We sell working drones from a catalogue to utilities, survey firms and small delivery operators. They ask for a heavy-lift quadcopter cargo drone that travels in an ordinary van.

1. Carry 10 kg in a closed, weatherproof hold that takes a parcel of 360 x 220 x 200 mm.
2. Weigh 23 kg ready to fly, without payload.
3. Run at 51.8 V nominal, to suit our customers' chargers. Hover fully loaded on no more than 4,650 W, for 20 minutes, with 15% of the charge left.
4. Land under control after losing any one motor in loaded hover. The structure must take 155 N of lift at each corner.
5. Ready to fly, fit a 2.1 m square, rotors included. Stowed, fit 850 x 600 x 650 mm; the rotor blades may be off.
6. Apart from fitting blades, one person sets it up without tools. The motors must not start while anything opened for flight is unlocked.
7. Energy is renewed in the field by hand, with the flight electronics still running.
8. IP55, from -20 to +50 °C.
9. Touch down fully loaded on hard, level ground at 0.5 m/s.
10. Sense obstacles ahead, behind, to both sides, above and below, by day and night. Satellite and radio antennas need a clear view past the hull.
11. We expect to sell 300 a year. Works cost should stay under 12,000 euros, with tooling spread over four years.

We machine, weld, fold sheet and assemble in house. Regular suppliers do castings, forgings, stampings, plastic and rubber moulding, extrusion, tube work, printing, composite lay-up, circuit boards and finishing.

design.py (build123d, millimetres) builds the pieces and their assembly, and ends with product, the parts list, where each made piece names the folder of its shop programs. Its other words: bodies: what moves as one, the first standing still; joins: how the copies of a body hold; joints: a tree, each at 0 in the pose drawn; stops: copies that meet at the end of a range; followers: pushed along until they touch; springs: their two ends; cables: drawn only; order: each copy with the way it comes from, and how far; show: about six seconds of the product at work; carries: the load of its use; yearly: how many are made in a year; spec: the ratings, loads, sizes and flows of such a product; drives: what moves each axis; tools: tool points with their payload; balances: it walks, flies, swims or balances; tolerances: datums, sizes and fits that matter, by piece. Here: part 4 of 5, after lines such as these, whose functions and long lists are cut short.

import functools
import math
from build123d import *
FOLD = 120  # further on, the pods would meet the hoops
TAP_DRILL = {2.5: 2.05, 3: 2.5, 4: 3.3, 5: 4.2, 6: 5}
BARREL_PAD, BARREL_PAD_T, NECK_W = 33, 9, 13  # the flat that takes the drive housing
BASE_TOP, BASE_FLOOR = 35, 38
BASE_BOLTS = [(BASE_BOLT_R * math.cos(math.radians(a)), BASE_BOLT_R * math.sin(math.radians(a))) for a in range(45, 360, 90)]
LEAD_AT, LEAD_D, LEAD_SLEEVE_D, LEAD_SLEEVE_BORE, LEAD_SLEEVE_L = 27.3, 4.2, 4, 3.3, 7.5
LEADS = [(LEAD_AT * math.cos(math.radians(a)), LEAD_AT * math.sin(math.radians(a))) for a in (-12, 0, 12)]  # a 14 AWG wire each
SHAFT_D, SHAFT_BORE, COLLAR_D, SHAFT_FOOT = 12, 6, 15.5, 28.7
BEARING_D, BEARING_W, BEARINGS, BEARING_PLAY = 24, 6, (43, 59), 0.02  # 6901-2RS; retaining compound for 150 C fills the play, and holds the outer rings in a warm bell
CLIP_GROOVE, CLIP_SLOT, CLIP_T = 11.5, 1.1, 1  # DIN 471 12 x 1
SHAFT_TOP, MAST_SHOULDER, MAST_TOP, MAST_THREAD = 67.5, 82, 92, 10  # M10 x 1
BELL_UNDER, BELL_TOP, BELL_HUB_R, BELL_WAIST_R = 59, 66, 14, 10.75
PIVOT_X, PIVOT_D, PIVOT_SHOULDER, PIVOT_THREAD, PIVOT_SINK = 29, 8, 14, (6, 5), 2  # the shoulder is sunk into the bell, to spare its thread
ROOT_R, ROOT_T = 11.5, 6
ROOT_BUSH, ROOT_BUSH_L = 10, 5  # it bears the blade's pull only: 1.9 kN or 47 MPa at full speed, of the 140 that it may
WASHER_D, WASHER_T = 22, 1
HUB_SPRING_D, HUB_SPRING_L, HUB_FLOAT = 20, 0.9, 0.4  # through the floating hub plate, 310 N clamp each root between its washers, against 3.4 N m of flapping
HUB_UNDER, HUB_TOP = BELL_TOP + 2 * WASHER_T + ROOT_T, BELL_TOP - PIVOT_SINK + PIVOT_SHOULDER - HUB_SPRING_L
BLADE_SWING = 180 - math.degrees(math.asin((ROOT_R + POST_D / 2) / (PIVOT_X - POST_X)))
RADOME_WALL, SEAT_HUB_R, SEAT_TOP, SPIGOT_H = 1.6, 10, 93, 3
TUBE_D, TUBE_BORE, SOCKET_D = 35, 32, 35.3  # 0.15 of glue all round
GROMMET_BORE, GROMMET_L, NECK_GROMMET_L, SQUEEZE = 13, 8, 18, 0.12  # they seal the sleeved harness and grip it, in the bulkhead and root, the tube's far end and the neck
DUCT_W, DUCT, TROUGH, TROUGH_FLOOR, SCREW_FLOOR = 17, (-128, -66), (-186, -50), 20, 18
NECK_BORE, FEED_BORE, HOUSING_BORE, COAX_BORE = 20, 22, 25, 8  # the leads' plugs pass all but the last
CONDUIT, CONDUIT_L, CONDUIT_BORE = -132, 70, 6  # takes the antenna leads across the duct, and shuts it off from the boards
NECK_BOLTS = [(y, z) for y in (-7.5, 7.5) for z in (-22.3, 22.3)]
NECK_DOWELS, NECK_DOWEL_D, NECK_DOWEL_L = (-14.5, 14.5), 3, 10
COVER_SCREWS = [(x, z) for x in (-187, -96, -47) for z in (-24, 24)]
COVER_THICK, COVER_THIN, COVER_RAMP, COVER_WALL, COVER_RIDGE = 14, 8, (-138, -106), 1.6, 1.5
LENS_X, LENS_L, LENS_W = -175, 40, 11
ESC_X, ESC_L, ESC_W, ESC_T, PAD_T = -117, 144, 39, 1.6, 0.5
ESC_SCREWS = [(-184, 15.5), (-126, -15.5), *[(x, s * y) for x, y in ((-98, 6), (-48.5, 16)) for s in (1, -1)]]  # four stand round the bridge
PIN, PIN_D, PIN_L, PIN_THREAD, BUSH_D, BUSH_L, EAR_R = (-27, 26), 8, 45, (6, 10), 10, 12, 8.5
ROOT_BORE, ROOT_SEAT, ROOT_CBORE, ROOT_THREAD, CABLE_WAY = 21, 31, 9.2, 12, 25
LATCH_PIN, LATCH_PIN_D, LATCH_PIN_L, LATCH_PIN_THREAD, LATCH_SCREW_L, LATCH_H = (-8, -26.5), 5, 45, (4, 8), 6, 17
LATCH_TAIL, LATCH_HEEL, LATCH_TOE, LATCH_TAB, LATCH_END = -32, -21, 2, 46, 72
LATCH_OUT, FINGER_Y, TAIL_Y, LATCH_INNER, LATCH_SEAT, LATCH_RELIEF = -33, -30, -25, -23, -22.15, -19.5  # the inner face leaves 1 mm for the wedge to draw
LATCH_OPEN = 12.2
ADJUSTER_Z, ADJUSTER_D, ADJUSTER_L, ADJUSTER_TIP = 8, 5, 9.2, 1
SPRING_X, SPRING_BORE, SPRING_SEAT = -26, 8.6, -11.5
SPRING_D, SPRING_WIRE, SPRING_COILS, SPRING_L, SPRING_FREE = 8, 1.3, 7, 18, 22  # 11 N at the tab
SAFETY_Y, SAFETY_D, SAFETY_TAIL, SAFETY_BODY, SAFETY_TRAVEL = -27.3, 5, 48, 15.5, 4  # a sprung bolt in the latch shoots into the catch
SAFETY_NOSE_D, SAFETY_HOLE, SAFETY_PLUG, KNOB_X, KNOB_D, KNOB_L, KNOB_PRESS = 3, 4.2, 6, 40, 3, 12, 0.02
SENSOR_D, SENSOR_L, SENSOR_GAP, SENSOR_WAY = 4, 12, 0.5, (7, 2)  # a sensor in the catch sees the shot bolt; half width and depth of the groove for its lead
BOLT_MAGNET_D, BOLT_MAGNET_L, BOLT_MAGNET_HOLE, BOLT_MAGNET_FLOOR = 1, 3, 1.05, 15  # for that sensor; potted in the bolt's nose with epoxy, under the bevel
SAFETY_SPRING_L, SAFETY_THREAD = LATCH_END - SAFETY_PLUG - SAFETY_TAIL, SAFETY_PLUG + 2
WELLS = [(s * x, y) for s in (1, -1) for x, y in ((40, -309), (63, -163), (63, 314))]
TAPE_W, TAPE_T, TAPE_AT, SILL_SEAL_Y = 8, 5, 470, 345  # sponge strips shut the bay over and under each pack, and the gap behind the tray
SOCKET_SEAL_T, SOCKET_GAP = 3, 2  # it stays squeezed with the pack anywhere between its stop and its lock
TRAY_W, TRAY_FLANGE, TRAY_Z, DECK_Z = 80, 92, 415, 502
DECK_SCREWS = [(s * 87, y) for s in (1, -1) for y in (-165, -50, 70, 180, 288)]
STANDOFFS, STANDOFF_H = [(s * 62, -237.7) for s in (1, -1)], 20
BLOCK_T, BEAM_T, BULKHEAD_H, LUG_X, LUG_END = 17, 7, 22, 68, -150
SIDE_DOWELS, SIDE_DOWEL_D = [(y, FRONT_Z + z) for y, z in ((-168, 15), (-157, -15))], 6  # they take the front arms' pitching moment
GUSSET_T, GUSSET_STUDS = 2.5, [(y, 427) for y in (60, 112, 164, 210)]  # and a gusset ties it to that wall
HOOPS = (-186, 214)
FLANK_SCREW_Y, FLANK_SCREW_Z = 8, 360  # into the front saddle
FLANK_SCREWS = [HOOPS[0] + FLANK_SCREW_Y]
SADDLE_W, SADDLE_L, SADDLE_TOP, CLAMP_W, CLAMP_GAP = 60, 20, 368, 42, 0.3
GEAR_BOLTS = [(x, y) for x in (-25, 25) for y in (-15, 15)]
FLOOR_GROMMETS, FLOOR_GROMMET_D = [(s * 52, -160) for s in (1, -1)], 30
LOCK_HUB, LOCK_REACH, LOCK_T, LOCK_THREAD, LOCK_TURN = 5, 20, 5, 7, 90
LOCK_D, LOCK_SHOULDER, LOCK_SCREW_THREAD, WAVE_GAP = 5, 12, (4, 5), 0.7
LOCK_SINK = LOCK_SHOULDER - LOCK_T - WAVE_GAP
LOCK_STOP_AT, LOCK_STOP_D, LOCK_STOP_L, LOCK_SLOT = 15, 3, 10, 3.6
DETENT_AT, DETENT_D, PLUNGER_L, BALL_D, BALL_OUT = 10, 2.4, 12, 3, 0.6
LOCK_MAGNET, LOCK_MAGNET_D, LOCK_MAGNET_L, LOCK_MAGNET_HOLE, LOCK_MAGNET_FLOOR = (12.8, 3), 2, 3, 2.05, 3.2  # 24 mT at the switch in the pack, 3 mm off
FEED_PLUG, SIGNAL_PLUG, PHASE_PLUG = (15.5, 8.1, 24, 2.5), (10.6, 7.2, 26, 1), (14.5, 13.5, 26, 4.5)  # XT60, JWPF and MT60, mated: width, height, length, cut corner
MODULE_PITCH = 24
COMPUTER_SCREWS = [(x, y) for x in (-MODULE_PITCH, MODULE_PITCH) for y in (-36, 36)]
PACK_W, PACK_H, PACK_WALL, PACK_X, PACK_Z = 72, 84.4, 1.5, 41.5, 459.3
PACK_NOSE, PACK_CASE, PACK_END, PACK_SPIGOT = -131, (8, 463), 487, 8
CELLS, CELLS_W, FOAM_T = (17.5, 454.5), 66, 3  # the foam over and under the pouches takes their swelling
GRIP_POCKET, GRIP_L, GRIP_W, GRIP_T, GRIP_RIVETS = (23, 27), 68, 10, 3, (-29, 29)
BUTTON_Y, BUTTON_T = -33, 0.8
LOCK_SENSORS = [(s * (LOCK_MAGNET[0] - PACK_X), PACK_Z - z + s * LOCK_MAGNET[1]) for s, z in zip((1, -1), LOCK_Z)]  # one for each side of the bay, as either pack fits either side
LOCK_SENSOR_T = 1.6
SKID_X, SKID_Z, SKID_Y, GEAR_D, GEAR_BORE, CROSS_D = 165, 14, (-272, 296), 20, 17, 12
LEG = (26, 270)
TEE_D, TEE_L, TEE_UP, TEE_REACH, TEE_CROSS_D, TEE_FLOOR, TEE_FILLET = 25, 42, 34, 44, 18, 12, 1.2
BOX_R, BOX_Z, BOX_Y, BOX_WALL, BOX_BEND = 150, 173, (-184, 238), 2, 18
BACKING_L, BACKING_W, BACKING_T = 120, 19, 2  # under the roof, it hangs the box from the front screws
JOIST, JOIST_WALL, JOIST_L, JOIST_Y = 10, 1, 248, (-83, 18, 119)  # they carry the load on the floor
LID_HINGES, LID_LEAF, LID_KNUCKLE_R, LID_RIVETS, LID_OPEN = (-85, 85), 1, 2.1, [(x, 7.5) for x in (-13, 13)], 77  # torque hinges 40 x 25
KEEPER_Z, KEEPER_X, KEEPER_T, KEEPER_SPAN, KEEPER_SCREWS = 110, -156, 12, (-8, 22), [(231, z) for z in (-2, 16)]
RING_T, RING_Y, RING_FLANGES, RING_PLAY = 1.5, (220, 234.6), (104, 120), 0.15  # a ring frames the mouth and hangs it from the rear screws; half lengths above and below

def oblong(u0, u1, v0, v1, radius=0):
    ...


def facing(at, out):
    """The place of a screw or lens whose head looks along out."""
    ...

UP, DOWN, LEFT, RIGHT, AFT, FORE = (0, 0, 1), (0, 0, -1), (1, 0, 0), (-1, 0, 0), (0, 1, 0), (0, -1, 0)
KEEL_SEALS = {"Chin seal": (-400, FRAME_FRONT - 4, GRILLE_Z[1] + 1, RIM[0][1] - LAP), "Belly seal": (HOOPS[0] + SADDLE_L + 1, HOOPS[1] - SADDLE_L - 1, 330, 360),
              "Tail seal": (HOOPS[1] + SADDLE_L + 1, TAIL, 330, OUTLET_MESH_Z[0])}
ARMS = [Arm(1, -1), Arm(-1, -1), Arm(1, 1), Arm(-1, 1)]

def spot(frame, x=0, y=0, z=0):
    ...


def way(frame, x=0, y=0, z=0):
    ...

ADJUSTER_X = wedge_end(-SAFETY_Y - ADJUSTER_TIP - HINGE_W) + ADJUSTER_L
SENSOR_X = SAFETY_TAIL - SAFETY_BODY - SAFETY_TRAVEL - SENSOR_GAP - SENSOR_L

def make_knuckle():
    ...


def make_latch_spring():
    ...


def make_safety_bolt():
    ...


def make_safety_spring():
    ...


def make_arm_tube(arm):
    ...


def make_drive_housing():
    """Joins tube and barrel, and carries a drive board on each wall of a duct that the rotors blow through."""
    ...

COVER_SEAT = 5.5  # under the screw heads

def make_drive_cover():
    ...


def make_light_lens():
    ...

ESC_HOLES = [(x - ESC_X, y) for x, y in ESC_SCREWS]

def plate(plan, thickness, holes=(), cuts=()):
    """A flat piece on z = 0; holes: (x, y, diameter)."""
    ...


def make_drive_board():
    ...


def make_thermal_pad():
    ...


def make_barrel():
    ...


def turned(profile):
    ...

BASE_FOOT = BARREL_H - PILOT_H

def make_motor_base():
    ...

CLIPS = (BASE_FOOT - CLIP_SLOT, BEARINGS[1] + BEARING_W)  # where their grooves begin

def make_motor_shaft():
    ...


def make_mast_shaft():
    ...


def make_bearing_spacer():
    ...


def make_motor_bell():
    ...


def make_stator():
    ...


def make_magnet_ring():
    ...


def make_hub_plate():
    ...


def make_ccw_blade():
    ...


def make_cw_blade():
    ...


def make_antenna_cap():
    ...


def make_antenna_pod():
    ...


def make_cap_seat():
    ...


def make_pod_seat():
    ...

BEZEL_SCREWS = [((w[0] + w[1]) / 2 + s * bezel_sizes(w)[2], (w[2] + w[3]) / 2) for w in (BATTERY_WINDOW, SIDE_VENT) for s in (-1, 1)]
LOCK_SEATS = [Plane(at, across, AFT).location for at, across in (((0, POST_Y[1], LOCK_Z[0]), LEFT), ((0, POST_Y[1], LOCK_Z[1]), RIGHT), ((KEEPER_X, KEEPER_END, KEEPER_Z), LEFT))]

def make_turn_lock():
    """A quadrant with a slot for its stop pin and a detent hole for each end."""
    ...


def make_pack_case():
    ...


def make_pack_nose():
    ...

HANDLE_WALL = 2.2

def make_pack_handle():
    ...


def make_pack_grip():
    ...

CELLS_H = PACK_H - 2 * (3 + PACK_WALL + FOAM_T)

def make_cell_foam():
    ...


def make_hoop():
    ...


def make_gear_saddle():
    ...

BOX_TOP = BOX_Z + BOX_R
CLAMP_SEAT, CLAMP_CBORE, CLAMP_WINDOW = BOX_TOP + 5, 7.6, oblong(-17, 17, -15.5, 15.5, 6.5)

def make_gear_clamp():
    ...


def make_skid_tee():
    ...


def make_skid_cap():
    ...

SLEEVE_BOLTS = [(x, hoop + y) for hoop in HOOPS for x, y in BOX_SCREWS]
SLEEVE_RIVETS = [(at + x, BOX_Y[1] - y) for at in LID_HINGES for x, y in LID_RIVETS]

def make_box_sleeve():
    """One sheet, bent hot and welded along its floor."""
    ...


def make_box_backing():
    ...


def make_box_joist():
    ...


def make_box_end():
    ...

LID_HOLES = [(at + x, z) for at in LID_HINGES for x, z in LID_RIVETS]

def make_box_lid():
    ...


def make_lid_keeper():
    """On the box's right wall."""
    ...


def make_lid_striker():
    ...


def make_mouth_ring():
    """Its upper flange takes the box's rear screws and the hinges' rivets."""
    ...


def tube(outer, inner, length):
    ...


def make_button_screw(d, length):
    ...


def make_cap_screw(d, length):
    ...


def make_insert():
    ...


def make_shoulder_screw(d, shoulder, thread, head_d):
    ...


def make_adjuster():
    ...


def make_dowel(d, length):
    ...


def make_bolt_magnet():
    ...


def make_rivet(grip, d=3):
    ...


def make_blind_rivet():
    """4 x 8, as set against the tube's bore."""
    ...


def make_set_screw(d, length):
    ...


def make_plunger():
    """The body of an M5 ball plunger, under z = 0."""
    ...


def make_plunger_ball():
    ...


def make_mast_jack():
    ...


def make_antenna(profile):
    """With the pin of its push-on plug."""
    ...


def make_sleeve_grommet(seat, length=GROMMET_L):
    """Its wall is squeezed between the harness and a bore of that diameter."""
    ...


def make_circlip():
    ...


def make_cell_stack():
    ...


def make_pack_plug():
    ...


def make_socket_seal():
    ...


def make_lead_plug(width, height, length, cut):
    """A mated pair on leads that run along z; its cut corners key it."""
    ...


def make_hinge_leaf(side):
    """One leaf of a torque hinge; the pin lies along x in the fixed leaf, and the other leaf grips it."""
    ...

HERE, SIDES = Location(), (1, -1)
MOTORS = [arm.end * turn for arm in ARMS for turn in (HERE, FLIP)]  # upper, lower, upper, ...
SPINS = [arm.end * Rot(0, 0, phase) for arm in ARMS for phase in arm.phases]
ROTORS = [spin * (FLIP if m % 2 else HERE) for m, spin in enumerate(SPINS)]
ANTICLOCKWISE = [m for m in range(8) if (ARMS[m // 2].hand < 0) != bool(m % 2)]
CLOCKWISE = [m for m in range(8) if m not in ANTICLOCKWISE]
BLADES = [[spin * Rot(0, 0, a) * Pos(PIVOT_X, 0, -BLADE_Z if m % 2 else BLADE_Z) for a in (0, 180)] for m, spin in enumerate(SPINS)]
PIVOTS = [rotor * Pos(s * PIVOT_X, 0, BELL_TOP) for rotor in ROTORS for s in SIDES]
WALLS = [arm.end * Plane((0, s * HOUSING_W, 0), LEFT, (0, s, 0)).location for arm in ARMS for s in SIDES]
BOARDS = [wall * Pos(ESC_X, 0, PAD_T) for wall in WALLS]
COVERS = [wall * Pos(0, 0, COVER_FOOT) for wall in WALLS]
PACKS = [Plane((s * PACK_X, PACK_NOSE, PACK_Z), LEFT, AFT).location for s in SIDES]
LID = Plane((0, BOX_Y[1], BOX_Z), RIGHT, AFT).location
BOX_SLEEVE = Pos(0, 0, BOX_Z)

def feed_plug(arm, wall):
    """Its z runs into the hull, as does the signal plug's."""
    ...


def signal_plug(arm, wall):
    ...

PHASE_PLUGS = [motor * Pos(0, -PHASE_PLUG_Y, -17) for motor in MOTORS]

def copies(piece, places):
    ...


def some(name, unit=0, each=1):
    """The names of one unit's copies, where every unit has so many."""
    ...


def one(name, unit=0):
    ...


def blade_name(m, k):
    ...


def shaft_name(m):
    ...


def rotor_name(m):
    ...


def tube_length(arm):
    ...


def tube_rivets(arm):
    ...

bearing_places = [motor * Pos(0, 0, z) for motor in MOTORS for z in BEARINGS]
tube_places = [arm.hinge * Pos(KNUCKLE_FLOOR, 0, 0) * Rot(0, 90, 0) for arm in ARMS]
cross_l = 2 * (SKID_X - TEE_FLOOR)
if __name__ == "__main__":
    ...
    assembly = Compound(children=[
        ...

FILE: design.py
        *copies(make_adjuster(), [arm.hinge * facing((ADJUSTER_X, SAFETY_Y, s * ADJUSTER_Z), LEFT) for arm in ARMS for s in SIDES]),  # Latch adjuster
        *copies(make_latch_spring(), [arm.hinge * facing((SPRING_X, SPRING_SEAT, 0), FORE) for arm in ARMS]),  # Latch spring
        *copies(make_safety_bolt(), [arm.hinge * Plane((SAFETY_TAIL, SAFETY_Y, 0), FORE, RIGHT).location for arm in ARMS]),  # Safety bolt
        *copies(make_bolt_magnet(), [arm.hinge * facing((SAFETY_TAIL - BOLT_MAGNET_FLOOR, SAFETY_Y, 0), RIGHT) for arm in ARMS]),  # Bolt magnet
        *copies(make_dowel(KNOB_D, KNOB_L), [arm.hinge * facing((KNOB_X, TAIL_Y - 0.5, 0), FORE) for arm in ARMS]),  # Safety knob
        *copies(make_safety_spring(), [arm.hinge * facing((SAFETY_TAIL, SAFETY_Y, 0), LEFT) for arm in ARMS]),  # Safety spring
        *copies(make_set_screw(6, SAFETY_PLUG), [arm.hinge * facing((LATCH_END, SAFETY_Y, 0), LEFT) for arm in ARMS]),  # Safety plug
        *copies(make_knuckle(), [arm.hinge for arm in ARMS]),  # Knuckle
        *copies(make_dowel(SENSOR_D, SENSOR_L), [arm.hinge * facing((SENSOR_X, SAFETY_Y, 0), LEFT) for arm in ARMS]),  # Latch sensor
        tube_places[0] * make_arm_tube(ARMS[0]),  # Front arm tube-1
        tube_places[1] * make_arm_tube(ARMS[1]),  # Mirrored front arm tube-1
        tube_places[2] * make_arm_tube(ARMS[2]),  # Rear arm tube-1
        tube_places[3] * make_arm_tube(ARMS[3]),  # Mirrored rear arm tube-1
        *copies(make_blind_rivet(), [place for arm in ARMS for place in tube_rivets(arm)]),  # Tube rivet
        *copies(make_sleeve_grommet(ROOT_BORE, BLOCK_T + GROMMET_L), [arm.foot * facing((-BLOCK_T, 0, 0), LEFT) for arm in ARMS]),  # Root grommet
        *copies(make_sleeve_grommet(TUBE_BORE), [place * Pos(0, 0, tube_length(arm) - GROMMET_L - 4) for place, arm in zip(tube_places, ARMS)]),  # Tube grommet
        *copies(make_drive_housing(), [arm.end for arm in ARMS]),  # Drive housing
        *copies(tube(COAX_BORE - 0.05, CONDUIT_BORE, CONDUIT_L), [arm.end * facing((CONDUIT, 0, 0), LEFT) for arm in ARMS]),  # Conduit
        *copies(make_sleeve_grommet(NECK_BORE, NECK_GROMMET_L), [arm.end * facing((-BARREL_PAD - GROMMET_L, 0, 0), LEFT) for arm in ARMS]),  # Neck grommet
        *copies(make_barrel(), [arm.end for arm in ARMS]),  # Barrel
        *copies(make_cap_screw(4, 25), [arm.end * facing((TROUGH[1], y, z), RIGHT) for arm in ARMS for y, z in NECK_BOLTS]),  # Neck bolt
        *copies(make_dowel(NECK_DOWEL_D, NECK_DOWEL_L), [arm.end * facing((-BARREL_PAD - NECK_DOWEL_L / 2, 0, z), LEFT) for arm in ARMS for z in NECK_DOWELS]),  # Neck dowel
        *copies(make_thermal_pad(), [wall * Pos(ESC_X, 0, 0) for wall in WALLS]),  # Thermal pad
        *copies(make_drive_board(), BOARDS),  # Drive board
        *copies(make_lead_plug(*FEED_PLUG), [feed_plug(arm, wall) for arm in ARMS for wall in SIDES]),  # Feed plug
        *copies(make_lead_plug(*SIGNAL_PLUG), [signal_plug(arm, wall) for arm in ARMS for wall in SIDES]),  # Signal plug
        *copies(make_lead_plug(*PHASE_PLUG), PHASE_PLUGS),  # Phase plug
        *copies(make_button_screw(2.5, 6), [board * Pos(x, y, ESC_T) for board in BOARDS for x, y in ESC_HOLES]),  # Drive board screw
        *copies(make_drive_cover(), COVERS),  # Drive cover
        *copies(make_light_lens(), [cover * Pos(LENS_X, 0, COVER_THICK - COVER_WALL) for cover in COVERS]),  # Light lens
        *copies(make_button_screw(2.5, 10), [cover * Pos(x, y, COVER_SEAT) for cover in COVERS for x, y in COVER_SCREWS]),  # Cover screw
        *copies(make_motor_base(), MOTORS),  # Motor base
        *copies(tube(LEAD_SLEEVE_D, LEAD_SLEEVE_BORE, LEAD_SLEEVE_L), [motor * Pos(x, y, (BASE_FOOT + BASE_TOP - LEAD_SLEEVE_L) / 2) for motor in MOTORS for x, y in LEADS]),  # Lead sleeve
        *copies(make_button_screw(4, 16), [motor * Pos(x, y, BASE_FLOOR) for motor in MOTORS for x, y in BASE_BOLTS]),  # Motor screw
        *copies(make_mast_shaft(), MOTORS[:4]),  # Mast shaft
        *copies(make_mast_jack(), [motor * Pos(0, 0, MAST_TOP) for motor in MOTORS[:4]]),  # Mast jack
        *copies(make_motor_shaft(), MOTORS[4:]),  # Motor shaft
        *copies(make_circlip(), [motor * Pos(0, 0, z) for motor in MOTORS for z in (BASE_FOOT - CLIP_T, CLIPS[1])]),  # Circlip
        *copies(make_stator(), MOTORS),  # Stator

        *copies(make_magnet_ring(), ROTORS),  # Magnet ring
        *copies(make_motor_bell(), ROTORS),  # Motor bell
        *copies(tube(15.8, SHAFT_D, BEARING_W), bearing_places),  # Bearing inner ring
        *copies(tube(BEARING_D, 16.4, BEARING_W), bearing_places),  # Bearing outer ring
        *copies(make_bearing_spacer(), [motor * Pos(0, 0, BEARINGS[0] + BEARING_W) for motor in MOTORS]),  # Bearing spacer
        *copies(make_hub_plate(), ROTORS),  # Hub plate
        *copies(make_shoulder_screw(PIVOT_D, PIVOT_SHOULDER, PIVOT_THREAD, 13), [pivot * Pos(0, 0, -PIVOT_SINK) for pivot in PIVOTS]),  # Blade bolt
        *copies(tube(WASHER_D, PIVOT_D + 0.2, WASHER_T), [pivot * Pos(0, 0, z) for pivot in PIVOTS for z in (0, WASHER_T + ROOT_T)]),  # Blade washer
        *copies(tube(HUB_SPRING_D, PIVOT_D + 0.2, HUB_SPRING_L), [pivot * Pos(0, 0, HUB_TOP - BELL_TOP) for pivot in PIVOTS]),  # Blade spring
        *copies(tube(ROOT_BUSH, PIVOT_D + 0.02, ROOT_BUSH_L), [pivot * Pos(0, 0, WASHER_T + (ROOT_T - ROOT_BUSH_L) / 2) for pivot in PIVOTS]),  # Blade bush
        *copies(make_ccw_blade(), [place for m in ANTICLOCKWISE for place in BLADES[m]]),  # CCW blade
        *copies(make_cw_blade(), [place for m in CLOCKWISE for place in BLADES[m]]),  # CW blade
        *copies(make_cap_seat(), MOTORS[0:4:2]),  # Cap seat
        *copies(make_antenna([(23, 0), (23, 8), (20, 12, 3), (0, 12)]), [motor * Pos(0, 0, SEAT_TOP) for motor in MOTORS[0:4:2]]),  # Satellite antenna
        *copies(make_antenna_cap(), MOTORS[0:4:2]),  # Antenna cap
        *copies(make_pod_seat(), MOTORS[1:4:2]),  # Pod seat
        *copies(make_antenna([(22, 0), (22, 3), (15, 3), (15, 105, 4), (0, 105)]), [motor * Pos(0, 0, SEAT_TOP) for motor in MOTORS[1:4:2]]),  # Link antenna
        *copies(make_antenna_pod(), MOTORS[1:4:2]),  # Antenna pod
        *copies(make_gear_saddle(), [Pos(0, y, 0) for y in HOOPS]),  # Gear saddle
        *copies(make_insert(), [facing((s * (SADDLE_W - 0.2), y, FLANK_SCREW_Z), (s, 0, 0)) for s in SIDES for y in FLANK_SCREWS]),  # Saddle insert
        *copies(make_gear_clamp(), [Pos(0, y, 0) for y in HOOPS]),  # Gear clamp
        *copies(make_cap_screw(4, 50), [facing((x, hoop + y, CLAMP_SEAT), DOWN) for hoop in HOOPS for x, y in GEAR_BOLTS]),  # Gear bolt
        *copies(make_hoop(), [Pos(0, y, 0) for y in HOOPS]),  # Hoop
        *copies(tube(GEAR_D, GEAR_BORE, LEG[1] - LEG[0]), [Pos(s * SKID_X, y, LEG[0]) for y in HOOPS for s in SIDES]),  # Leg
        *copies(make_skid_tee(), [Pos(s * SKID_X, y, SKID_Z) * Rot(0, 0, 90 - 90 * s) for y in HOOPS for s in SIDES]),  # Skid tee
        *copies(tube(CROSS_D, CROSS_D - 2, cross_l), [facing((-cross_l / 2, y, SKID_Z), LEFT) for y in HOOPS]),  # Cross tube
        *copies(tube(GEAR_D, GEAR_BORE, SKID_Y[1] - SKID_Y[0]), [facing((s * SKID_X, SKID_Y[0], SKID_Z), AFT) for s in SIDES]),  # Skid
        *copies(make_skid_cap(), [facing((s * SKID_X, y, SKID_Z), inward) for y, inward in zip(SKID_Y, (AFT, FORE)) for s in SIDES]),  # Skid cap
        BOX_SLEEVE * make_box_sleeve(),  # Box sleeve-1
        *copies(make_box_joist(), [Pos(0, y, BOX_Z - BOX_R + BOX_WALL + JOIST / 2) for y in JOIST_Y]),  # Box joist
        BOX_SLEEVE * make_mouth_ring(),  # Mouth ring-1
        Plane((0, BOX_Y[0], BOX_Z), LEFT, FORE).location * make_box_end(),  # Box end-1
        LID * make_box_lid(),  # Box lid-1
        *copies(make_button_screw(4, 10), [facing((x, y, BOX_TOP - BOX_WALL - (RING_T if y > 0 else BACKING_T)), DOWN) for x, y in SLEEVE_BOLTS]),  # Box screw
        Pos(0, SLEEVE_BOLTS[0][1], BOX_TOP - BOX_WALL - BACKING_T) * make_box_backing(),  # Box backing-1
        *copies(make_hinge_leaf(-1), [Pos(x, BOX_Y[1], BOX_TOP) for x in LID_HINGES]),  # Fixed leaf
        *copies(make_hinge_leaf(1), [Pos(x, BOX_Y[1], BOX_TOP) for x in LID_HINGES]),  # Lid leaf
        *copies(make_rivet(LID_LEAF + BOX_WALL + RING_T), [Pos(x, y, BOX_TOP + LID_LEAF) for x, y in SLEEVE_RIVETS]),  # Sleeve rivet
        *copies(make_rivet(5.1), [Pos(x, BOX_Y[1] + y, BOX_TOP + LID_LEAF) for x, y in LID_HOLES]),  # Lid rivet
        HERE * make_lid_keeper(),  # Lid keeper-1
        *copies(make_button_screw(3, 12), [facing((BOX_WALL - BOX_R, y, KEEPER_Z + z), LEFT) for y, z in KEEPER_SCREWS]),  # Keeper screw
        HERE * make_lid_striker(),  # Lid striker-1
        *copies(make_dowel(LOCK_STOP_D, LOCK_STOP_L), [seat * Pos(0, -LOCK_STOP_AT, -LOCK_STOP_L / 2 - 0.5) for seat in LOCK_SEATS]),  # Lock stop
        *copies(make_plunger(), [seat * Pos(0, -DETENT_AT, 0) for seat in LOCK_SEATS]),  # Lock plunger
        *copies(make_plunger_ball(), [seat * Pos(0, -DETENT_AT, 0) for seat in LOCK_SEATS]),  # Lock ball
        *copies(make_turn_lock(), LOCK_SEATS),  # Turn lock
        *copies(turned(oblong(0, LOCK_MAGNET_D / 2, 0, LOCK_MAGNET_L)), [seat * Pos(*LOCK_MAGNET, LOCK_MAGNET_FLOOR - LOCK_MAGNET_L) for seat in LOCK_SEATS]),  # Lock magnet
        *copies(tube(10, 5.3, WAVE_GAP), [seat * Pos(0, 0, LOCK_T) for seat in LOCK_SEATS]),  # Lock wave washer
        *copies(make_shoulder_screw(LOCK_D, LOCK_SHOULDER, LOCK_SCREW_THREAD, 9), [seat * Pos(0, 0, -LOCK_SINK) for seat in LOCK_SEATS]),  # Lock screw
        *copies(make_pack_case(), PACKS),  # Pack case
        *copies(make_pack_nose(), PACKS),  # Pack nose
        *copies(make_pack_handle(), PACKS),  # Pack handle
        *copies(make_pack_grip(), [pack * Pos(0, 0, PACK_END) for pack in PACKS]),  # Pack grip
        *copies(plate(oblong(-2, 2, -5, 5), LOCK_SENSOR_T), [pack * Pos(x, y, PACK_END - HANDLE_WALL - LOCK_SENSOR_T) for pack in PACKS for x, y in LOCK_SENSORS]),  # Lock sensor
        *copies(make_rivet(GRIP_T + HANDLE_WALL), [pack * Pos(x, 0, PACK_END + GRIP_T) for pack in PACKS for x in GRIP_RIVETS]),  # Grip rivet
        *copies(plate(oblong(-12, 12, -4, 4, 2), BUTTON_T), [pack * Pos(0, BUTTON_Y, PACK_END) for pack in PACKS]),  # Pack button
        *copies(make_cell_stack(), PACKS),  # Cell stack
        *copies(make_cell_foam(), [pack * Plane.XZ.offset(y).location for pack in PACKS for y in (CELLS_H / 2, -CELLS_H / 2 - FOAM_T)]),  # Cell foam
        *copies(make_pack_plug(), PACKS),  # Pack plug
        *copies(make_socket_seal(), [pack * Pos(0, 0, -1 - SOCKET_SEAL_T) for pack in PACKS]),  # Socket seal
        *copies(plate(oblong(0.5 - PACK_W / 2, PACK_W / 2 - 0.5, -TAPE_W / 2, TAPE_W / 2), TAPE_T), [pack * Plane((0, s * (PACK_H / 2 - 3.2), TAPE_AT), LEFT, (0, s, 0)).location for pack in PACKS for s in SIDES]),  # Bay seal
    ])


# ---------------------------------------------------------------- Pieces

def made(folder, material, finish, **more):
    return {"folder": folder, "material": material, "finish": finish, **more}


def bought(name, material=None, finish="blackened steel", grams=None, **more):
    return {"bought": name, "finish": finish, **({"material": material, "grams": grams} if material else {}), **more}


def thread(male, d, pitch, start, end):
    return {"male": male, "d": d, "pitch": pitch, "from": list(start), "to": list(end)}


def module_threads(places):
    return [thread(False, 3, 0.5, (x, y, 0), (x, y, 6)) for x, y in places]


def screw_thread(d, length, male=True, start=0):
    return [thread(male, d, round(d - TAP_DRILL[d], 2), (0, 0, start), (0, 0, start - length))]


def carbon_tube(outer, inner, length, more=""):
    grams = round(1.55e-3 * math.pi / 4 * (outer**2 - inner**2) * length)
    return bought(f"carbon fibre tube {outer} x {inner} x {length}{more}", "carbon fibre", "#2b2b2d paint", grams)


ARM_TUBES = ("Front arm tube", "Mirrored front arm tube", "Rear arm tube", "Mirrored rear arm tube")  # their glass outer ply keeps the carbon off the aluminium


ALUMINIUM, SHEET_METAL, SHELL_PLASTIC = "aluminium 6061-T6", "aluminium 5052-H32", "PC-ABS"
BLACK, GREY, DARK, BOX_GREY = "#202022 anodised", "#aab0b2 plastic", "#262628 plastic", "#b2b3b8 plastic"
MOTOR = "frameless brushless outrunner motor 7812, 36 slots, 42 poles, 100 KV, 52 V, 20 A, 37 A peak, 1.5 kW"
TWO_HOLES = module_threads([(s * MODULE_PITCH, 0) for s in SIDES])
MAST = lambda male: [thread(male, MAST_THREAD, 1, (0, 0, MAST_SHOULDER + 2 * male), (0, 0, MAST_TOP if male else SEAT_TOP))]
BEARING = "deep-groove ball bearing 6901-2RS, 12 x 24 x 6, rubber seals on both sides"
LAP_STRIP, SPONGE = "self-adhesive soft EPDM rubber strip 8 x 1.2, cut to its seam", f"self-adhesive closed-cell EPDM foam tape {TAPE_W} x {TAPE_T}"
FAN_UNIT, PACK_CONNECTOR = "sealed cooling fan 40 x 40 x 10, 12 V 1 W", "floating keyed blade battery connector, 2 poles and 2 signals, 120 A"
LID_HINGE, BUSH_STRIP = "torque hinge 40 x 25, stainless, 0.3 N m, with plain holes for rivets", "steel strip with sintered bronze and PTFE lining"
PLUNGER = "ball plunger M5 x 12, slot, stainless, 6 to 12 N, with locking patch"

pieces = {
    "Battery tray": made("battery_tray", SHEET_METAL, BLACK),
    "Front bulkhead": made("front_bulkhead", ALUMINIUM, BLACK),
    "Rear bulkhead": made("rear_bulkhead", ALUMINIUM, BLACK),
    "Gusset": made("gusset", ALUMINIUM, BLACK),
    "Fan frame": made("fan_frame", ALUMINIUM, BLACK),
    "Landing bridge": made("landing_bridge", ALUMINIUM, BLACK),
    "Deck plate": made("deck_plate", ALUMINIUM, BLACK),
    "Bay rail": made("bay_rail", "acetal (POM)", DARK),
    "Bay stop": made("bay_stop", "acetal (POM)", DARK),
    "Tail post": made("tail_post", ALUMINIUM, BLACK),
    "Power board": made("power_board", "FR4", "green"),
    "Flight board": made("flight_board", "FR4", "green"),
    "Sensor sled": made("sensor_sled", SHEET_METAL, BLACK),
    "Flight hood": made("flight_hood", "PA12", DARK),
    "Hood gasket": made("hood_gasket", "foam", "black rubber"),
    "Drive board": made("drive_board", "FR4", "green"),
    "Heat sink": made("heat_sink", "aluminium 6063-T6", "aluminium"),
    "Upper shell": made("upper_shell", SHELL_PLASTIC, GREY),
    "Left flank": made("left_flank", SHELL_PLASTIC, GREY),
    "Right flank": made("right_flank", SHELL_PLASTIC, GREY),
    "Nose frame": made("nose_frame", "PA12", DARK),
    **{f"{side} {end} boot": made(f"{side.lower()}_{end}_boot", "PA12", DARK) for side in ("Left", "Right") for end in ("front", "rear")},
    "Front panel": made("front_panel", "ASA", "#c2c6c7 plastic"),
    "Middle panel": made("middle_panel", "ASA", "#a2a6a7 plastic"),
    "Rear panel": made("rear_panel", "ASA", "#c2c6c7 plastic"),
    "Window bezel": made("window_bezel", "PA12", "#3a3c3e plastic"),
    "Window pane": made("window_pane", "acrylic", "clear"),
    "Side vent": made("side_vent", "PA12", "#3a3c3e plastic"),
    "Chin grille": made("chin_grille", "PA12", GREY),
    "Hinge root": made("hinge_root", "aluminium 7075-T6", BLACK),
    "Knuckle": made("knuckle", "aluminium 7075-T6", BLACK),
    "Latch": made("latch", ALUMINIUM, BLACK),
    "Latch spring": made("latch_spring", "stainless spring steel 301", "stainless steel"),
    "Safety bolt": made("safety_bolt", "stainless steel 303", "stainless steel"),
    "Safety spring": made("safety_spring", "stainless spring steel 301", "stainless steel"),
    "Drive housing": made("drive_housing", ALUMINIUM, BLACK),
    "Barrel": made("barrel", ALUMINIUM, BLACK),
    "Thermal pad": made("thermal_pad", "silicone", "blue rubber"),
    "Drive cover": made("drive_cover", SHELL_PLASTIC, "#2e2e30 plastic"),
    "Light lens": made("light_lens", "PC", "#35423c plastic"),
    "Motor base": made("motor_base", ALUMINIUM, BLACK),
    "Mast shaft": made("mast_shaft", "stainless steel 420", "stainless steel", threads=MAST(True)),
    "Motor shaft": made("motor_shaft", "stainless steel 420", "stainless steel"),
    "Motor bell": made("motor_bell", "aluminium 7075-T6", BLACK),
    "Bearing spacer": made("bearing_spacer", ALUMINIUM, "aluminium"),
    "Hub plate": made("hub_plate", "aluminium 7075-T6", BLACK),
    "CCW blade": made("ccw_blade", "PPS-GF40", "#39393b plastic"),
    "CW blade": made("cw_blade", "PPS-GF40", "#39393b plastic"),
    "Cap seat": made("cap_seat", ALUMINIUM, BLACK, threads=MAST(False)),
    "Pod seat": made("pod_seat", ALUMINIUM, "#555557 anodised", threads=MAST(False)),
    "Antenna cap": made("antenna_cap", "ASA", "#303032 plastic"),
    "Antenna pod": made("antenna_pod", "ASA", "#606062 plastic"),
    "Gear saddle": made("gear_saddle", "PA6-GF30", "#8f9496 plastic"),
    "Gear clamp": made("gear_clamp", ALUMINIUM, BLACK),
    "Hoop": made("hoop", ALUMINIUM, BLACK),
    "Skid tee": made("skid_tee", "PA6-GF30", DARK),
    "Skid cap": made("skid_cap", "rubber EPDM", "black rubber"),
    "Box sleeve": made("box_sleeve", "ASA", BOX_GREY),
    "Box joist": made("box_joist", "aluminium 6063-T6", "aluminium"),
    "Box backing": made("box_backing", ALUMINIUM, BLACK),
    "Mouth ring": made("mouth_ring", SHEET_METAL, "aluminium"),
    "Box end": made("box_end", "ASA", BOX_GREY),
    "Box lid": made("box_lid", "ASA", BOX_GREY),
    "Lid keeper": made("lid_keeper", ALUMINIUM, BLACK),
    "Lid striker": made("lid_striker", "PA12", BOX_GREY),
    "Turn lock": made("turn_lock", ALUMINIUM, BLACK),
    "Pack case": made("pack_case", "PC-ABS V0", "#8d9294 plastic"),
    "Pack nose": made("pack_nose", "PC-ABS V0", DARK),
    "Pack handle": made("pack_handle", "PC-ABS V0", DARK),
    "Pack grip": made("pack_grip", ALUMINIUM, BLACK),
    "Cell foam": made("cell_foam", "foam", "black rubber"),
    "Socket seal": made("socket_seal", "foam", "black rubber"),
    **{name: carbon_tube(TUBE_D, TUBE_BORE, tube_length(arm), f", glass outer ply, cut and cross-drilled by its maker, holes {arm.twist:+.1f} degrees apart") for name, arm in zip(ARM_TUBES, ARMS)},
    "Leg": carbon_tube(GEAR_D, GEAR_BORE, LEG[1] - LEG[0]),
    "Skid": carbon_tube(GEAR_D, GEAR_BORE, SKID_Y[1] - SKID_Y[0]),
    "Cross tube": carbon_tube(CROSS_D, CROSS_D - 2, 2 * (SKID_X - TEE_FLOOR)),
    "Conduit": bought(f"nylon tube {COAX_BORE} x {CONDUIT_BORE} x {CONDUIT_L}", "PA12", DARK, 1.6),
    "Lead sleeve": bought(f"silicone glass-fibre sleeving {LEAD_SLEEVE_D} x {LEAD_SLEEVE_BORE} x {LEAD_SLEEVE_L}", "silicone", "black rubber", 0.1),
    "Root grommet": bought("slit rubber cable sleeve for a 21 mm bore, 25 long", "rubber EPDM", "black rubber", 6.8),
    "Neck grommet": bought("slit rubber cable sleeve for a 20 mm bore, 18 long", "rubber EPDM", "black rubber", 4.2),
    "Tube grommet": bought("slit rubber cable grommet for a 32 mm bore", "rubber EPDM", "black rubber", 7),
    "Floor grommet": bought("rubber grommet for a 30 mm hole, 30 x 24, 2 mm panel", "rubber", "black rubber", 4.2, flexible=True),
    **{name: bought(f"{LAP_STRIP} at the {name.split()[0].lower()}", "rubber EPDM", "black rubber", grams) for name, grams in (("Rim seal", 18), ("Chin seal", 2), ("Belly seal", 4), ("Tail seal", 1.5))},
    "Sill seal": bought(f"{SPONGE} x {2 * TRAY_W - 6}", "foam", "black rubber", 0.9),
    "Bay seal": bought(f"{SPONGE} x {PACK_W - 1}", "foam", "black rubber", 0.4),
    "Stator": bought(MOTOR, "laminated steel and copper", "copper", 185),
    "Magnet ring": bought(MOTOR, "steel ring with neodymium magnets", "blackened steel", 118),
    "Bearing inner ring": bought(BEARING, "bearing steel", "steel", 3.5),
    "Bearing outer ring": bought(BEARING, "bearing steel", "steel", 7.5),
    "Circlip": bought("shaft circlip DIN 471 12 x 1, groove 11.5 x 1.1", "spring steel", grams=0.5, flexible=True),
    "Blade bolt": bought("low-head precision shoulder screw 8 x 14, M6 x 5, with locking patch", "stainless steel 416, hardened", "stainless steel", 8.8, threads=screw_thread(*PIVOT_THREAD)),
    "Lock screw": bought("low-head precision shoulder screw 5 x 12, M4 x 5, with locking patch", "stainless steel 416, hardened", "stainless steel", 3.4, threads=screw_thread(*LOCK_SCREW_THREAD)),
    "Blade washer": bought("glass-filled ptfe thrust washer 8.2 x 22 x 1", "PTFE", "white plastic", 0.7),
    "Blade spring": bought("stainless disc spring 20 x 8.2 x 0.6, free 1.3, 310 N at 0.9", "stainless spring steel", "stainless steel", 1.2),
    "Blade bush": bought("wrapped composite bush 8 x 10 x 5", BUSH_STRIP, "steel", 1),
    "Hinge bush": bought("wrapped composite bush 8 x 10 x 12", BUSH_STRIP, "steel", 2.5),
    "Hinge pin": bought("sleeve nut 8 f9 x 45, M6 x 10, flat head, hardened stainless", "stainless steel 416, hardened", "blackened steel", 18,
                        threads=screw_thread(*PIN_THREAD, False, PIN_THREAD[1] - PIN_L)),
    "Hinge spring": bought("pack of four disc springs A 12.5, 12.5 x 6.2 x 0.7, nested, 2.6 kN at 2.9", "stainless spring steel", "stainless steel", 2),
    "Friction washer": bought("phenolic friction washer 8.4 x 16 x 0.5", "phenolic friction lining", "#5a4632 plastic", 0.1),
    "Tube rivet": bought("blind rivet 4 x 8, dome, stainless, sealed, grip 3 to 5", "stainless steel", "blackened steel", 1, set=True),
    "Safety knob": bought("ISO2338 3x12", finish="stainless steel"),
    "Safety plug": bought("ISO4026 M6x6", finish="stainless steel"),
    "Root dowel": bought("ISO2338 4x12", finish="stainless steel"),
    "Neck dowel": bought("ISO2338 3x10", finish="stainless steel"),
    "Bulkhead dowel": bought("ISO2338 6x12", finish="stainless steel"),
    "Lock stop": bought("ISO2338 3x10", finish="stainless steel"),
    "Lock plunger": bought(PLUNGER, "stainless steel", "stainless steel", 1.4, threads=[thread(True, 5, 0.8, (0, 0, 0), (0, 0, -PLUNGER_L))]),
    "Lock ball": bought(PLUNGER, "stainless steel", "stainless steel", 0.11),
    "Lock magnet": bought(f"neodymium rod magnet N42H, {LOCK_MAGNET_D} x {LOCK_MAGNET_L}, magnetised along its axis", "neodymium", "steel", 0.07),
    "Lock sensor": bought("omnipolar Hall switch on a board 10 x 4 x 1.6, on at 5 mT at its face, 5 V 0.02 W", "FR4", "green", 0.2),
    "Latch pin": bought("sleeve nut 5 f9 x 45, M4 x 8, dome head 9, hardened stainless", "stainless steel 416, hardened", "stainless steel", 6.5,
                        threads=screw_thread(*LATCH_PIN_THREAD, False, LATCH_PIN_THREAD[1] - LATCH_PIN_L)),
    "Latch screw": bought("screw M4 x 6 for a sleeve nut, dome head 9, with locking patch", "stainless steel", "stainless steel", 1.1, threads=screw_thread(LATCH_PIN_THREAD[0], LATCH_SCREW_L)),
    "Latch adjuster": bought("set screw M5 x 8 with brass tip, stainless, with locking patch", "stainless steel", "stainless steel", 1, threads=screw_thread(ADJUSTER_D, ADJUSTER_L - 1.2)),
    "Latch sensor": bought("omnipolar Hall switch 4 x 12, on at 5 mT at its face, IP67, NPN, 12 V 0.1 W", "stainless steel case", "stainless steel", 1),
    "Bolt magnet": bought(f"neodymium rod magnet N42H, {BOLT_MAGNET_D} x {BOLT_MAGNET_L}, magnetised along its axis", "neodymium", "steel", 0.02),
    "Cell stack": bought("lithium pouch cell stack 14S, 51.8 V, 22 Ah, 120 A, with protection board, fuse, two-way MOSFET switch that takes 60 A back, precharge, thermistor, heater foil and inputs for two Hall switches", "lithium cells", "aluminium", 3950),
    "Pack plug": bought(f"plug of a {PACK_CONNECTOR}", "nylon and plated copper", "yellow plastic", 22),
    "Pack socket": bought(f"socket of a {PACK_CONNECTOR}", "nylon and plated copper", "yellow plastic", 22),
    "Pack button": bought("membrane push button with charge lights, 24 x 8, self-adhesive", "polyester", DARK, 0.3),
    "Feed plug": bought("XT60 plug and socket, mated, keyed, 2 poles of 60 A", "nylon and plated brass", "yellow plastic", 7),
    "Signal plug": bought("JST JWPF plug and socket, mated, keyed, sealed, 4 poles", "PBT and plated copper", "white plastic", 1.5),
    "Phase plug": bought("MT60 plug and socket, mated, keyed, 3 poles of 60 A", "nylon and plated brass", "yellow plastic", 8),
    "Mast jack": bought("push-on coaxial cable jack 6 x 10, free to turn, 6 GHz", "plated brass", "brass", 1.3),
    "Vent membrane": bought("self-adhesive vent membrane on polyester fleece, 55 x 16", "polyester", DARK, 0.2),
    "Inlet mesh": bought("water-repellent woven stainless filter screen, 0.5 thick, die-cut", "stainless steel", "blackened steel", 3),
    "Outlet mesh": bought("water-repellent woven stainless filter screen 54 x 42, 0.5 thick", "stainless steel", "blackened steel", 2.5),
    "Breather": bought("push-in breather cap 10, with membrane, IP67", "polyester", "#a2a6a7 plastic", 0.2),
    "Radio": bought("mesh video radio module 0.9, 2.4 and 5.8 GHz, Ethernet and UART, 12 V 8 W", "aluminium case", "aluminium", 55, threads=TWO_HOLES),
    "Satellite receiver": bought("dual-antenna RTK receiver with compass, 5 V 2 W", "aluminium case", "aluminium", 35, threads=TWO_HOLES),
    "Vision hub": bought("camera and radar hub with video encoder and Ethernet switch, 12 V 5 W", "aluminium case", "aluminium", 60, threads=TWO_HOLES),
    "Computer": bought("companion computer module, Ethernet and CAN, 12 V 20 W", "aluminium case", "aluminium", 110, threads=module_threads(COMPUTER_SCREWS)),
    "Radar": bought("millimetre-wave radar sensor 60 GHz, 12 V 1.5 W", "plastic case", DARK, 12),
    "Stereo camera": bought("fisheye camera module, 5 V 0.5 W", "aluminium and glass", "#141416 plastic", 6),
    "Pilot camera": bought("low-light camera module, video and 0.8 W over one coaxial lead", "aluminium and glass", "#141416 plastic", 3),
    "Beacon": bought("LED strobe beacon, 5 V 1 W", "polycarbonate", "white plastic", 4),
    "Satellite antenna": bought("multi-band GNSS patch antenna 46 mm", "ceramic", "white plastic", 28),
    "Link antenna": bought("four-band omnidirectional antenna 30 x 105", "FR4 and copper", "white plastic", 30),
    "Fan": bought(FAN_UNIT, "PBT", DARK, 10),
    "Fan rotor": bought(FAN_UNIT, "PBT", DARK, 7),
    "Deck standoff": bought("male-female hexagon standoff M3 x 20 + 6", "brass", "brass", 4, threads=[*screw_thread(3, 6), *screw_thread(3, 6, False, STANDOFF_H)]),
    "Damper": bought("hollow silicone ball damper 11 x 8, 30 Shore A, 0.4 N/mm, for 5 mm holes", "silicone", "blue rubber", 0.6),
    "Fixed leaf": bought(LID_HINGE, "stainless steel", "stainless steel", 6.3),
    "Lid leaf": bought(LID_HINGE, "stainless steel", "stainless steel", 4.5),
    "Sleeve rivet": bought("RIVET 3x4.5", finish="stainless steel"),
    "Lid rivet": bought("RIVET 3x5.1", finish="stainless steel"),
    "Grip rivet": bought("RIVET 3x5.2", finish="stainless steel"),
    "Mesh rivet": bought("RIVET 2x3", finish="stainless steel"),
    "Lock wave washer": bought("stainless wave spring 5.3 x 10, free 1.5, 40 N at 0.7", "stainless spring steel", "stainless steel", 0.1),
    "Gusset stud": bought("STUD M5x12", finish="stainless steel"),
    "Gusset nut": bought("ISO7040 M5", finish="stainless steel"),
    "Tray nut": bought("CLINCH M3", finish="stainless steel"),
    "Deck nut": bought("CLINCH M3", finish="stainless steel"),
    "Bezel standoff": bought("STANDOFF M3x6", finish="stainless steel"),
    "Sled standoff": bought("STANDOFF M3x4", finish="stainless steel"),
    "Saddle insert": bought("INSERT M3x4", finish="brass"),
    "Nose insert": bought("INSERT M3x4", finish="brass"),
    "Root bolt": bought("ISO4762 M5x25", finish="stainless steel"),
    "Neck bolt": bought("ISO4762 M4x25", finish="stainless steel"),
    "Gear bolt": bought("ISO4762 M4x50", finish="stainless steel"),
    **{name: bought(f"ISO7380 {size}", finish="stainless steel") for size, names in {
        "M2.5x6": ["Drive board screw"], "M2.5x10": ["Cover screw"], "M2.5x12": ["Grille screw"],
        "M3x6": ["Deck screw", "Module screw", "Computer screw", "Shell screw", "Flank screw", "Nose screw", "Bezel screw"], "M3x8": ["Rail screw", "Power board screw", "Nose frame screw"],
        "M3x12": ["Flight board screw", "Keeper screw"], "M3x16": ["Fan screw"],
        "M4x8": ["Short floor screw", "Bridge screw"], "M4x10": ["Floor screw", "Box screw"], "M4x12": ["Long floor screw"], "M4x16": ["Motor screw"],
        "M5x10": ["Gusset screw"], "M5x12": ["Bulkhead screw"], "M6x10": ["Hinge screw"]}.items() for name in names},
}


# ---------------------------------------------------------------- Bodies, joints and joins

def hinge(name, on, frame, axis=UP, **more):
    return {"name": name, "type": "hinge", "on": on, "moves": name, "at": spot(frame), "axis": way(frame, *axis), **more}


TRAILING, OUTWARD, LEADING = 0, 90, 160


def parked(k, heading):
    """Joint values that fold the blades of an arm together, and point them that way."""
    arm, values = ARMS[k], {}
    for m, phase in zip((2 * k, 2 * k + 1), arm.phases):
        swing = -90 * arm.hand
        values |= {rotor_name(m): heading * arm.hand - phase, f"{rotor_name(m)} blade 1": swing, f"{rotor_name(m)} blade 2": -swing}
    return values


def slide(name, on, frame, axis, travel, **more):
    return {**hinge(name, on, frame, axis, range=[0, travel], **more), "type": "slide"}


def unlatched(arm):
    return {f"{arm.name} safety": SAFETY_TRAVEL, f"{arm.name} latch": LATCH_OPEN}


# Screws in metal go in with medium threadlocker, and the antenna seats hand-tight on a nylon patch, which the joins leave out
bodies, joints, stops, springs, drives, joins, followers = {"frame": ["Battery tray-1"]}, [], [], [], [], [], []
for k, arm in enumerate(ARMS):
    fold, latch, safety, arm_tube = f"{arm.name} arm", f"{arm.name} latch", f"{arm.name} safety", one(ARM_TUBES[k])
    bodies[latch], bodies[safety] = [one("Latch", k), one("Safety plug", k), *some("Latch adjuster", k, 2)], [one("Safety bolt", k), one("Safety knob", k), one("Bolt magnet", k)]
    bodies[fold] = [arm_tube, *[one(name, k) for name in ("Knuckle", "Latch sensor", "Hinge pin", "Hinge spring", "Hinge screw", "Tube grommet", "Drive housing", "Conduit", "Neck grommet", "Barrel")],
                    shaft_name(2 * k), shaft_name(2 * k + 1),
                    *[copy for name, each in (("Tube rivet", 4), ("Neck bolt", 4), ("Neck dowel", 2), ("Thermal pad", 2), ("Drive board", 2), ("Phase plug", 2),
                                              ("Drive board screw", 2 * len(ESC_SCREWS)), ("Drive cover", 2), ("Light lens", 2), ("Cover screw", 12), ("Motor base", 2), ("Lead sleeve", 6),
                                              ("Motor screw", 8), ("Circlip", 4), ("Stator", 2), ("Bearing inner ring", 4), ("Bearing spacer", 2)) for copy in some(name, k, each)]]
    first = {**unlatched(arm), **parked(k, OUTWARD if arm.front else TRAILING)}
    if arm.front:
        bodies[fold] += [*some("Mast jack", k, 2), *[one(name, k) for name in ("Cap seat", "Satellite antenna", "Antenna cap", "Pod seat", "Link antenna", "Antenna pod")]]
        joins += [[one(a, k), one(b, k), "glue"] for a, b in (("Satellite antenna", "Cap seat"), ("Antenna cap", "Cap seat"), ("Link antenna", "Pod seat"), ("Antenna pod", "Pod seat"))]
        joins += [[*pair, "glue"] for pair in zip(some("Mast jack", k, 2), some("Mast shaft", k, 2))]
        first |= {**unlatched(ARMS[k + 2]), **parked(k + 2, OUTWARD), f"{ARMS[k + 2].name} arm": FOLD}
    joints += [hinge(fold, "frame", arm.hinge * Pos(*PIN), range=[0, FOLD], after=first, holds_by=[one("Friction washer", 2 * k), one("Knuckle", k)]),
               hinge(latch, "frame", arm.hinge * Pos(*LATCH_PIN), DOWN, range=[0, LATCH_OPEN], after={safety: SAFETY_TRAVEL}),
               slide(safety, latch, arm.hinge * Pos(KNOB_X, SAFETY_Y), LEFT, SAFETY_TRAVEL)]
    # A shut latch rests with its adjusters on the knuckle's wedge, and on the root's lip while the arm is folded
    stops.append({"joint": latch, "at": 0, "between": [one("Latch adjuster", 2 * k), one("Knuckle", k)]})
    stops += [{"joint": joint, "at": at, "between": [one(a, k), one(b, k)]} for joint, at, a, b in
              ((fold, 0, "Knuckle", "Hinge root"), (fold, FOLD, "Knuckle", "Hinge root"), (latch, LATCH_OPEN, "Latch", "Hinge root"),
               (safety, 0, "Safety knob", "Latch"), (safety, SAFETY_TRAVEL, "Safety knob", "Latch"))]
    springs += [{"copy": one("Latch spring", k), "from": ["frame", spot(arm.hinge, SPRING_X, SPRING_SEAT)], "to": [latch, spot(arm.hinge, SPRING_X, SPRING_SEAT - SPRING_L)]},
                {"copy": one("Safety spring", k), "from": [safety, spot(arm.hinge, SAFETY_TAIL, SAFETY_Y)], "to": [latch, spot(arm.hinge, SAFETY_TAIL + SAFETY_SPRING_L, SAFETY_Y)]}]
    joins += [[arm_tube, one("Knuckle", k), "glue"], [arm_tube, one("Drive housing", k), "glue"], [one("Safety knob", k), one("Safety bolt", k), "press"],
              [one("Latch sensor", k), one("Knuckle", k), "glue"], [one("Bolt magnet", k), one("Safety bolt", k), "glue"], [one("Tube grommet", k), arm_tube, "press"],
              [one("Conduit", k), one("Drive housing", k), "glue"], *[[one("Neck grommet", k), one(name, k), "press"] for name in ("Drive housing", "Barrel")],
              [one("Root grommet", k), "Front bulkhead-1" if arm.front else "Rear bulkhead-1", "press"],
              *[[copy, one("Hinge root", k), "press"] for copy in (*some("Hinge bush", k, 2), *some("Root dowel", k, 2), one("Root grommet", k))],
              *[[copy, one("Hinge root", k), "glue"] for copy in some("Friction washer", k, 2)], *[[copy, one("Drive housing", k), "press"] for copy in some("Neck dowel", k, 2)]]

for m, spin in enumerate(SPINS):
    rotor = rotor_name(m)
    bodies[rotor] = [one("Motor bell", m), one("Magnet ring", m), one("Hub plate", m),
                     *some("Blade washer", m, 4), *[copy for name in ("Bearing outer ring", "Blade bolt", "Blade spring") for copy in some(name, m, 2)]]
    joints.append(hinge(rotor, f"{ARMS[m // 2].name} arm", spin * Pos(0, 0, (-1) ** m * BEARINGS[1])))
    drives.append({"joint": rotor, "by": [one("Stator", m), one("Magnet ring", m)], "rated": 1.9, "peak": 3.5, "speed": 21600, "brake": False})
    joins += [[one("Stator", m), one("Motor base", m), "glue"], [one("Magnet ring", m), one("Motor bell", m), "glue"], [shaft_name(m), one("Motor base", m), "press"],
              *[[sleeve, one("Motor base", m), "glue"] for sleeve in some("Lead sleeve", m, 3)], [one("Light lens", m), one("Drive cover", m), "glue"],
              *[[ring, one("Motor bell", m), "glue"] for ring in some("Bearing outer ring", m, 2)]]
    for k, place in enumerate(BLADES[m]):
        blade = f"{rotor} blade {k + 1}"
        bodies[blade] = [blade_name(m, k), one("Blade bush", 2 * m + k)]
        joints.append(hinge(blade, rotor, place, range=[-BLADE_SWING, BLADE_SWING], holds_by=[one("Blade washer", 2 * (2 * m + k) + 1), blade_name(m, k)]))
        stops += [{"joint": blade, "at": s * BLADE_SWING, "between": [blade_name(m, k), one("Hub plate", m)]} for s in SIDES]
        joins.append([*bodies[blade][::-1], "glue"])
for k, (name, seat, carrier) in enumerate(zip(("left battery lock", "right battery lock", "lid lock"), LOCK_SEATS, ("Tail post-1", "Tail post-1", "Lid keeper-1"))):
    lock, ball = one("Turn lock", k), one("Lock ball", k)
    bodies[name], bodies[f"{name} ball"] = [lock, one("Lock magnet", k)], [ball]
    joints += [hinge(name, "frame", seat, DOWN, range=[0, LOCK_TURN], holds_by=[ball, lock]), slide(f"{name} ball", "frame", seat * Pos(0, -DETENT_AT, 0), DOWN, BALL_OUT + 0.1)]
    followers.append({"joint": f"{name} ball", "between": [ball, lock], "toward": -1})
    stops += [{"joint": name, "at": at, "between": [lock, one("Lock stop", k)]} for at in (0, LOCK_TURN)]
    joins += [[one("Lock stop", k), carrier, "press"], [one("Lock magnet", k), lock, "glue"]]
for k, name in enumerate(("left battery", "right battery")):
    bodies[name] = [*[one(piece, k) for piece in ("Pack case", "Pack nose", "Pack handle", "Pack grip", "Pack button", "Cell stack", "Pack plug", "Socket seal")],
                    *[copy for piece in ("Grip rivet", "Cell foam", "Bay seal", "Lock sensor") for copy in some(piece, k, 2)]]
    joints.append(slide(name, "frame", PACKS[k] * Pos(0, 0, PACK_END / 2), UP, PACK_END + 15, comes_out=True, after={f"{name} lock": LOCK_TURN}, holds_by=[one("Turn lock", k), one("Pack handle", k)]))
    stops.append({"joint": name, "at": 0, "between": [one("Pack nose", k), "Bay stop-1"]})
    joins += [[one(a, k), one(b, k), "glue"] for a, b in (("Pack nose", "Pack case"), ("Pack handle", "Pack case"), ("Pack button", "Pack handle"), ("Pack plug", "Pack nose"),
                                                        ("Socket seal", "Pack plug"), ("Window pane", "Window bezel"), ("Vent membrane", "Side vent"), ("Breather", "Middle panel"))]
    joins += [[copy, one("Pack handle", k), "glue"] for copy in (*some("Bay seal", k, 2), *some("Lock sensor", k, 2))]
    joins += [[foam, one(piece, k), "glue"] for foam in some("Cell foam", k, 2) for piece in ("Cell stack", "Pack case")]
    joins.append([one("Pack socket", k), "Power board-1", "solder"])
bodies["lid"] = ["Box lid-1", "Lid striker-1", *some("Lid leaf", 0, 2), *some("Lid rivet", 0, 4)]
joints.append(hinge("lid", "frame", Pos(0, BOX_Y[1], BOX_TOP + LID_KNUCKLE_R), LEFT, range=[0, LID_OPEN], after={"lid lock": LOCK_TURN}, holds_by=["Fixed leaf-1", "Lid leaf-1"]))
stops += [{"joint": "lid", "at": 0, "between": ["Box lid-1", "Box sleeve-1"]}, {"joint": "lid", "at": LID_OPEN, "between": ["Box lid-1", "Left flank-1"]}]
joins += [[copy, "Upper shell-1", "glue"] for copy in ("Front panel-1", "Middle panel-1", "Middle panel-2", "Rear panel-1", "Beacon-1", "Rim seal-1", *some("Stereo camera", 0, 8))]
FLANK_PARTS = {side: [f"{side} front boot-1", f"{side} rear boot-1", one("Outlet mesh", k), *[f"{name}-1" for name in KEEL_SEALS if side == "Left"]] for k, side in enumerate(("Left", "Right"))}
joins += [[copy, f"{side} flank-1", "glue"] for side, parts in FLANK_PARTS.items() for copy in parts]
joins += [[a, b, "glue"] for a, b in (("Stereo camera-9", "Nose frame-1"), ("Stereo camera-10", "Nose frame-1"), ("Pilot camera-1", "Chin grille-1"), ("Heat sink-1", "Computer-1"), ("Box end-1", "Box sleeve-1"),
                                      ("Mouth ring-1", "Box sleeve-1"), ("Lid striker-1", "Box lid-1"), ("Hood gasket-1", "Sensor sled-1"), ("Sill seal-1", "Battery tray-1"),
                                      *zip(some("Radar", 0, 6), ["Front bulkhead-1", *["Battery tray-1"] * 3, *["Deck plate-1"] * 2]))]
for name, count, piece, how in (("Tray nut", len(DECK_SCREWS), "Battery tray-1", "press"), ("Bezel standoff", 2 * len(BEZEL_SCREWS), "Battery tray-1", "press"),
                                ("Gusset stud", 2 * len(GUSSET_STUDS), "Battery tray-1", "press"), ("Bulkhead dowel", 2 * len(SIDE_DOWELS), "Front bulkhead-1", "press"),
                                ("Deck nut", len(WELLS), "Deck plate-1", "press"), ("Floor grommet", len(FLOOR_GROMMETS), "Battery tray-1", "snap"),
                                ("Sled standoff", 4, "Sensor sled-1", "press"), ("Damper", 4, "Deck plate-1", "snap"), ("Damper", 4, "Sensor sled-1", "snap"), ("Box joist", len(JOIST_Y), "Box sleeve-1", "glue"),
                                ("Saddle insert", 2, "Gear saddle-1", "press"), ("Nose insert", 4, "Nose frame-1", "press")):  # the inserts are pressed in hot
    joins += [[copy, piece, how] for copy in some(name, 0, count)]
for k in range(4):
    joins += [[one("Leg", k), one("Hoop", k // 2), "glue"], [one("Skid cap", k), one("Skid", k % 2), "press"],
              *[[copy, one("Skid tee", k), "glue"] for copy in (one("Leg", k), one("Cross tube", k // 2), one("Skid", k % 2))]]


# ---------------------------------------------------------------- Order of assembly

def put(names, way=None, travel=30, **more):
    return {"put": [names] if isinstance(names, str) else list(names), **({"from": list(way), "travel": travel} if way else {}), **more}


def unit(name, steps, *args, **more):
    """Steps that build a group aside, and put it in."""
    return [{"group": name, "steps": steps}, put(f"@{name}", *args, **more)]


def motor_steps(m):
    out, back = way(MOTORS[m], z=1), way(MOTORS[m], z=-1)
    rings = [[one("Bearing inner ring", 2 * m + k), one("Bearing outer ring", 2 * m + k)] for k in range(2)]
    steps = [put(one("Phase plug", m), out, 60),
             *unit(f"stator {m + 1}", [put(one("Motor base", m)), put(some("Lead sleeve", m, 3), back, 10), put(shaft_name(m), out),
                                       put(one("Circlip", 2 * m), back, 8), put(one("Stator", m), out)], out),
             put(some("Motor screw", m, 4), out, 40),
             *unit(f"bell {m + 1}", [put(one("Motor bell", m)), put(one("Magnet ring", m), back), put(rings[0], back, 10),
                                   put(one("Bearing spacer", m), out, 20), put(rings[1], out, 10)], out, 55),
             put(one("Circlip", 2 * m + 1), out), put(some("Blade washer", m, 4)[::2], out)]
    for k in range(2):
        steps += unit(f"blade {2 * m + k + 1}", [put(blade_name(m, k)), put(one("Blade bush", 2 * m + k), out, 10)], out)
    steps += [put(some("Blade washer", m, 4)[1::2], out), put(one("Hub plate", m), out), put(some("Blade spring", m, 2), out), put(some("Blade bolt", m, 2), out)]
    if m < 4:
        names = ("Pod seat", "Link antenna", "Antenna pod") if m % 2 else ("Cap seat", "Satellite antenna", "Antenna cap")
        steps += [put(one("Mast jack", m), out), *unit(f"antenna {m + 1}", [put(one(names[0], m // 2)), *[put(one(name, m // 2), out, 115) for name in names[1:]]], out)]
    return steps
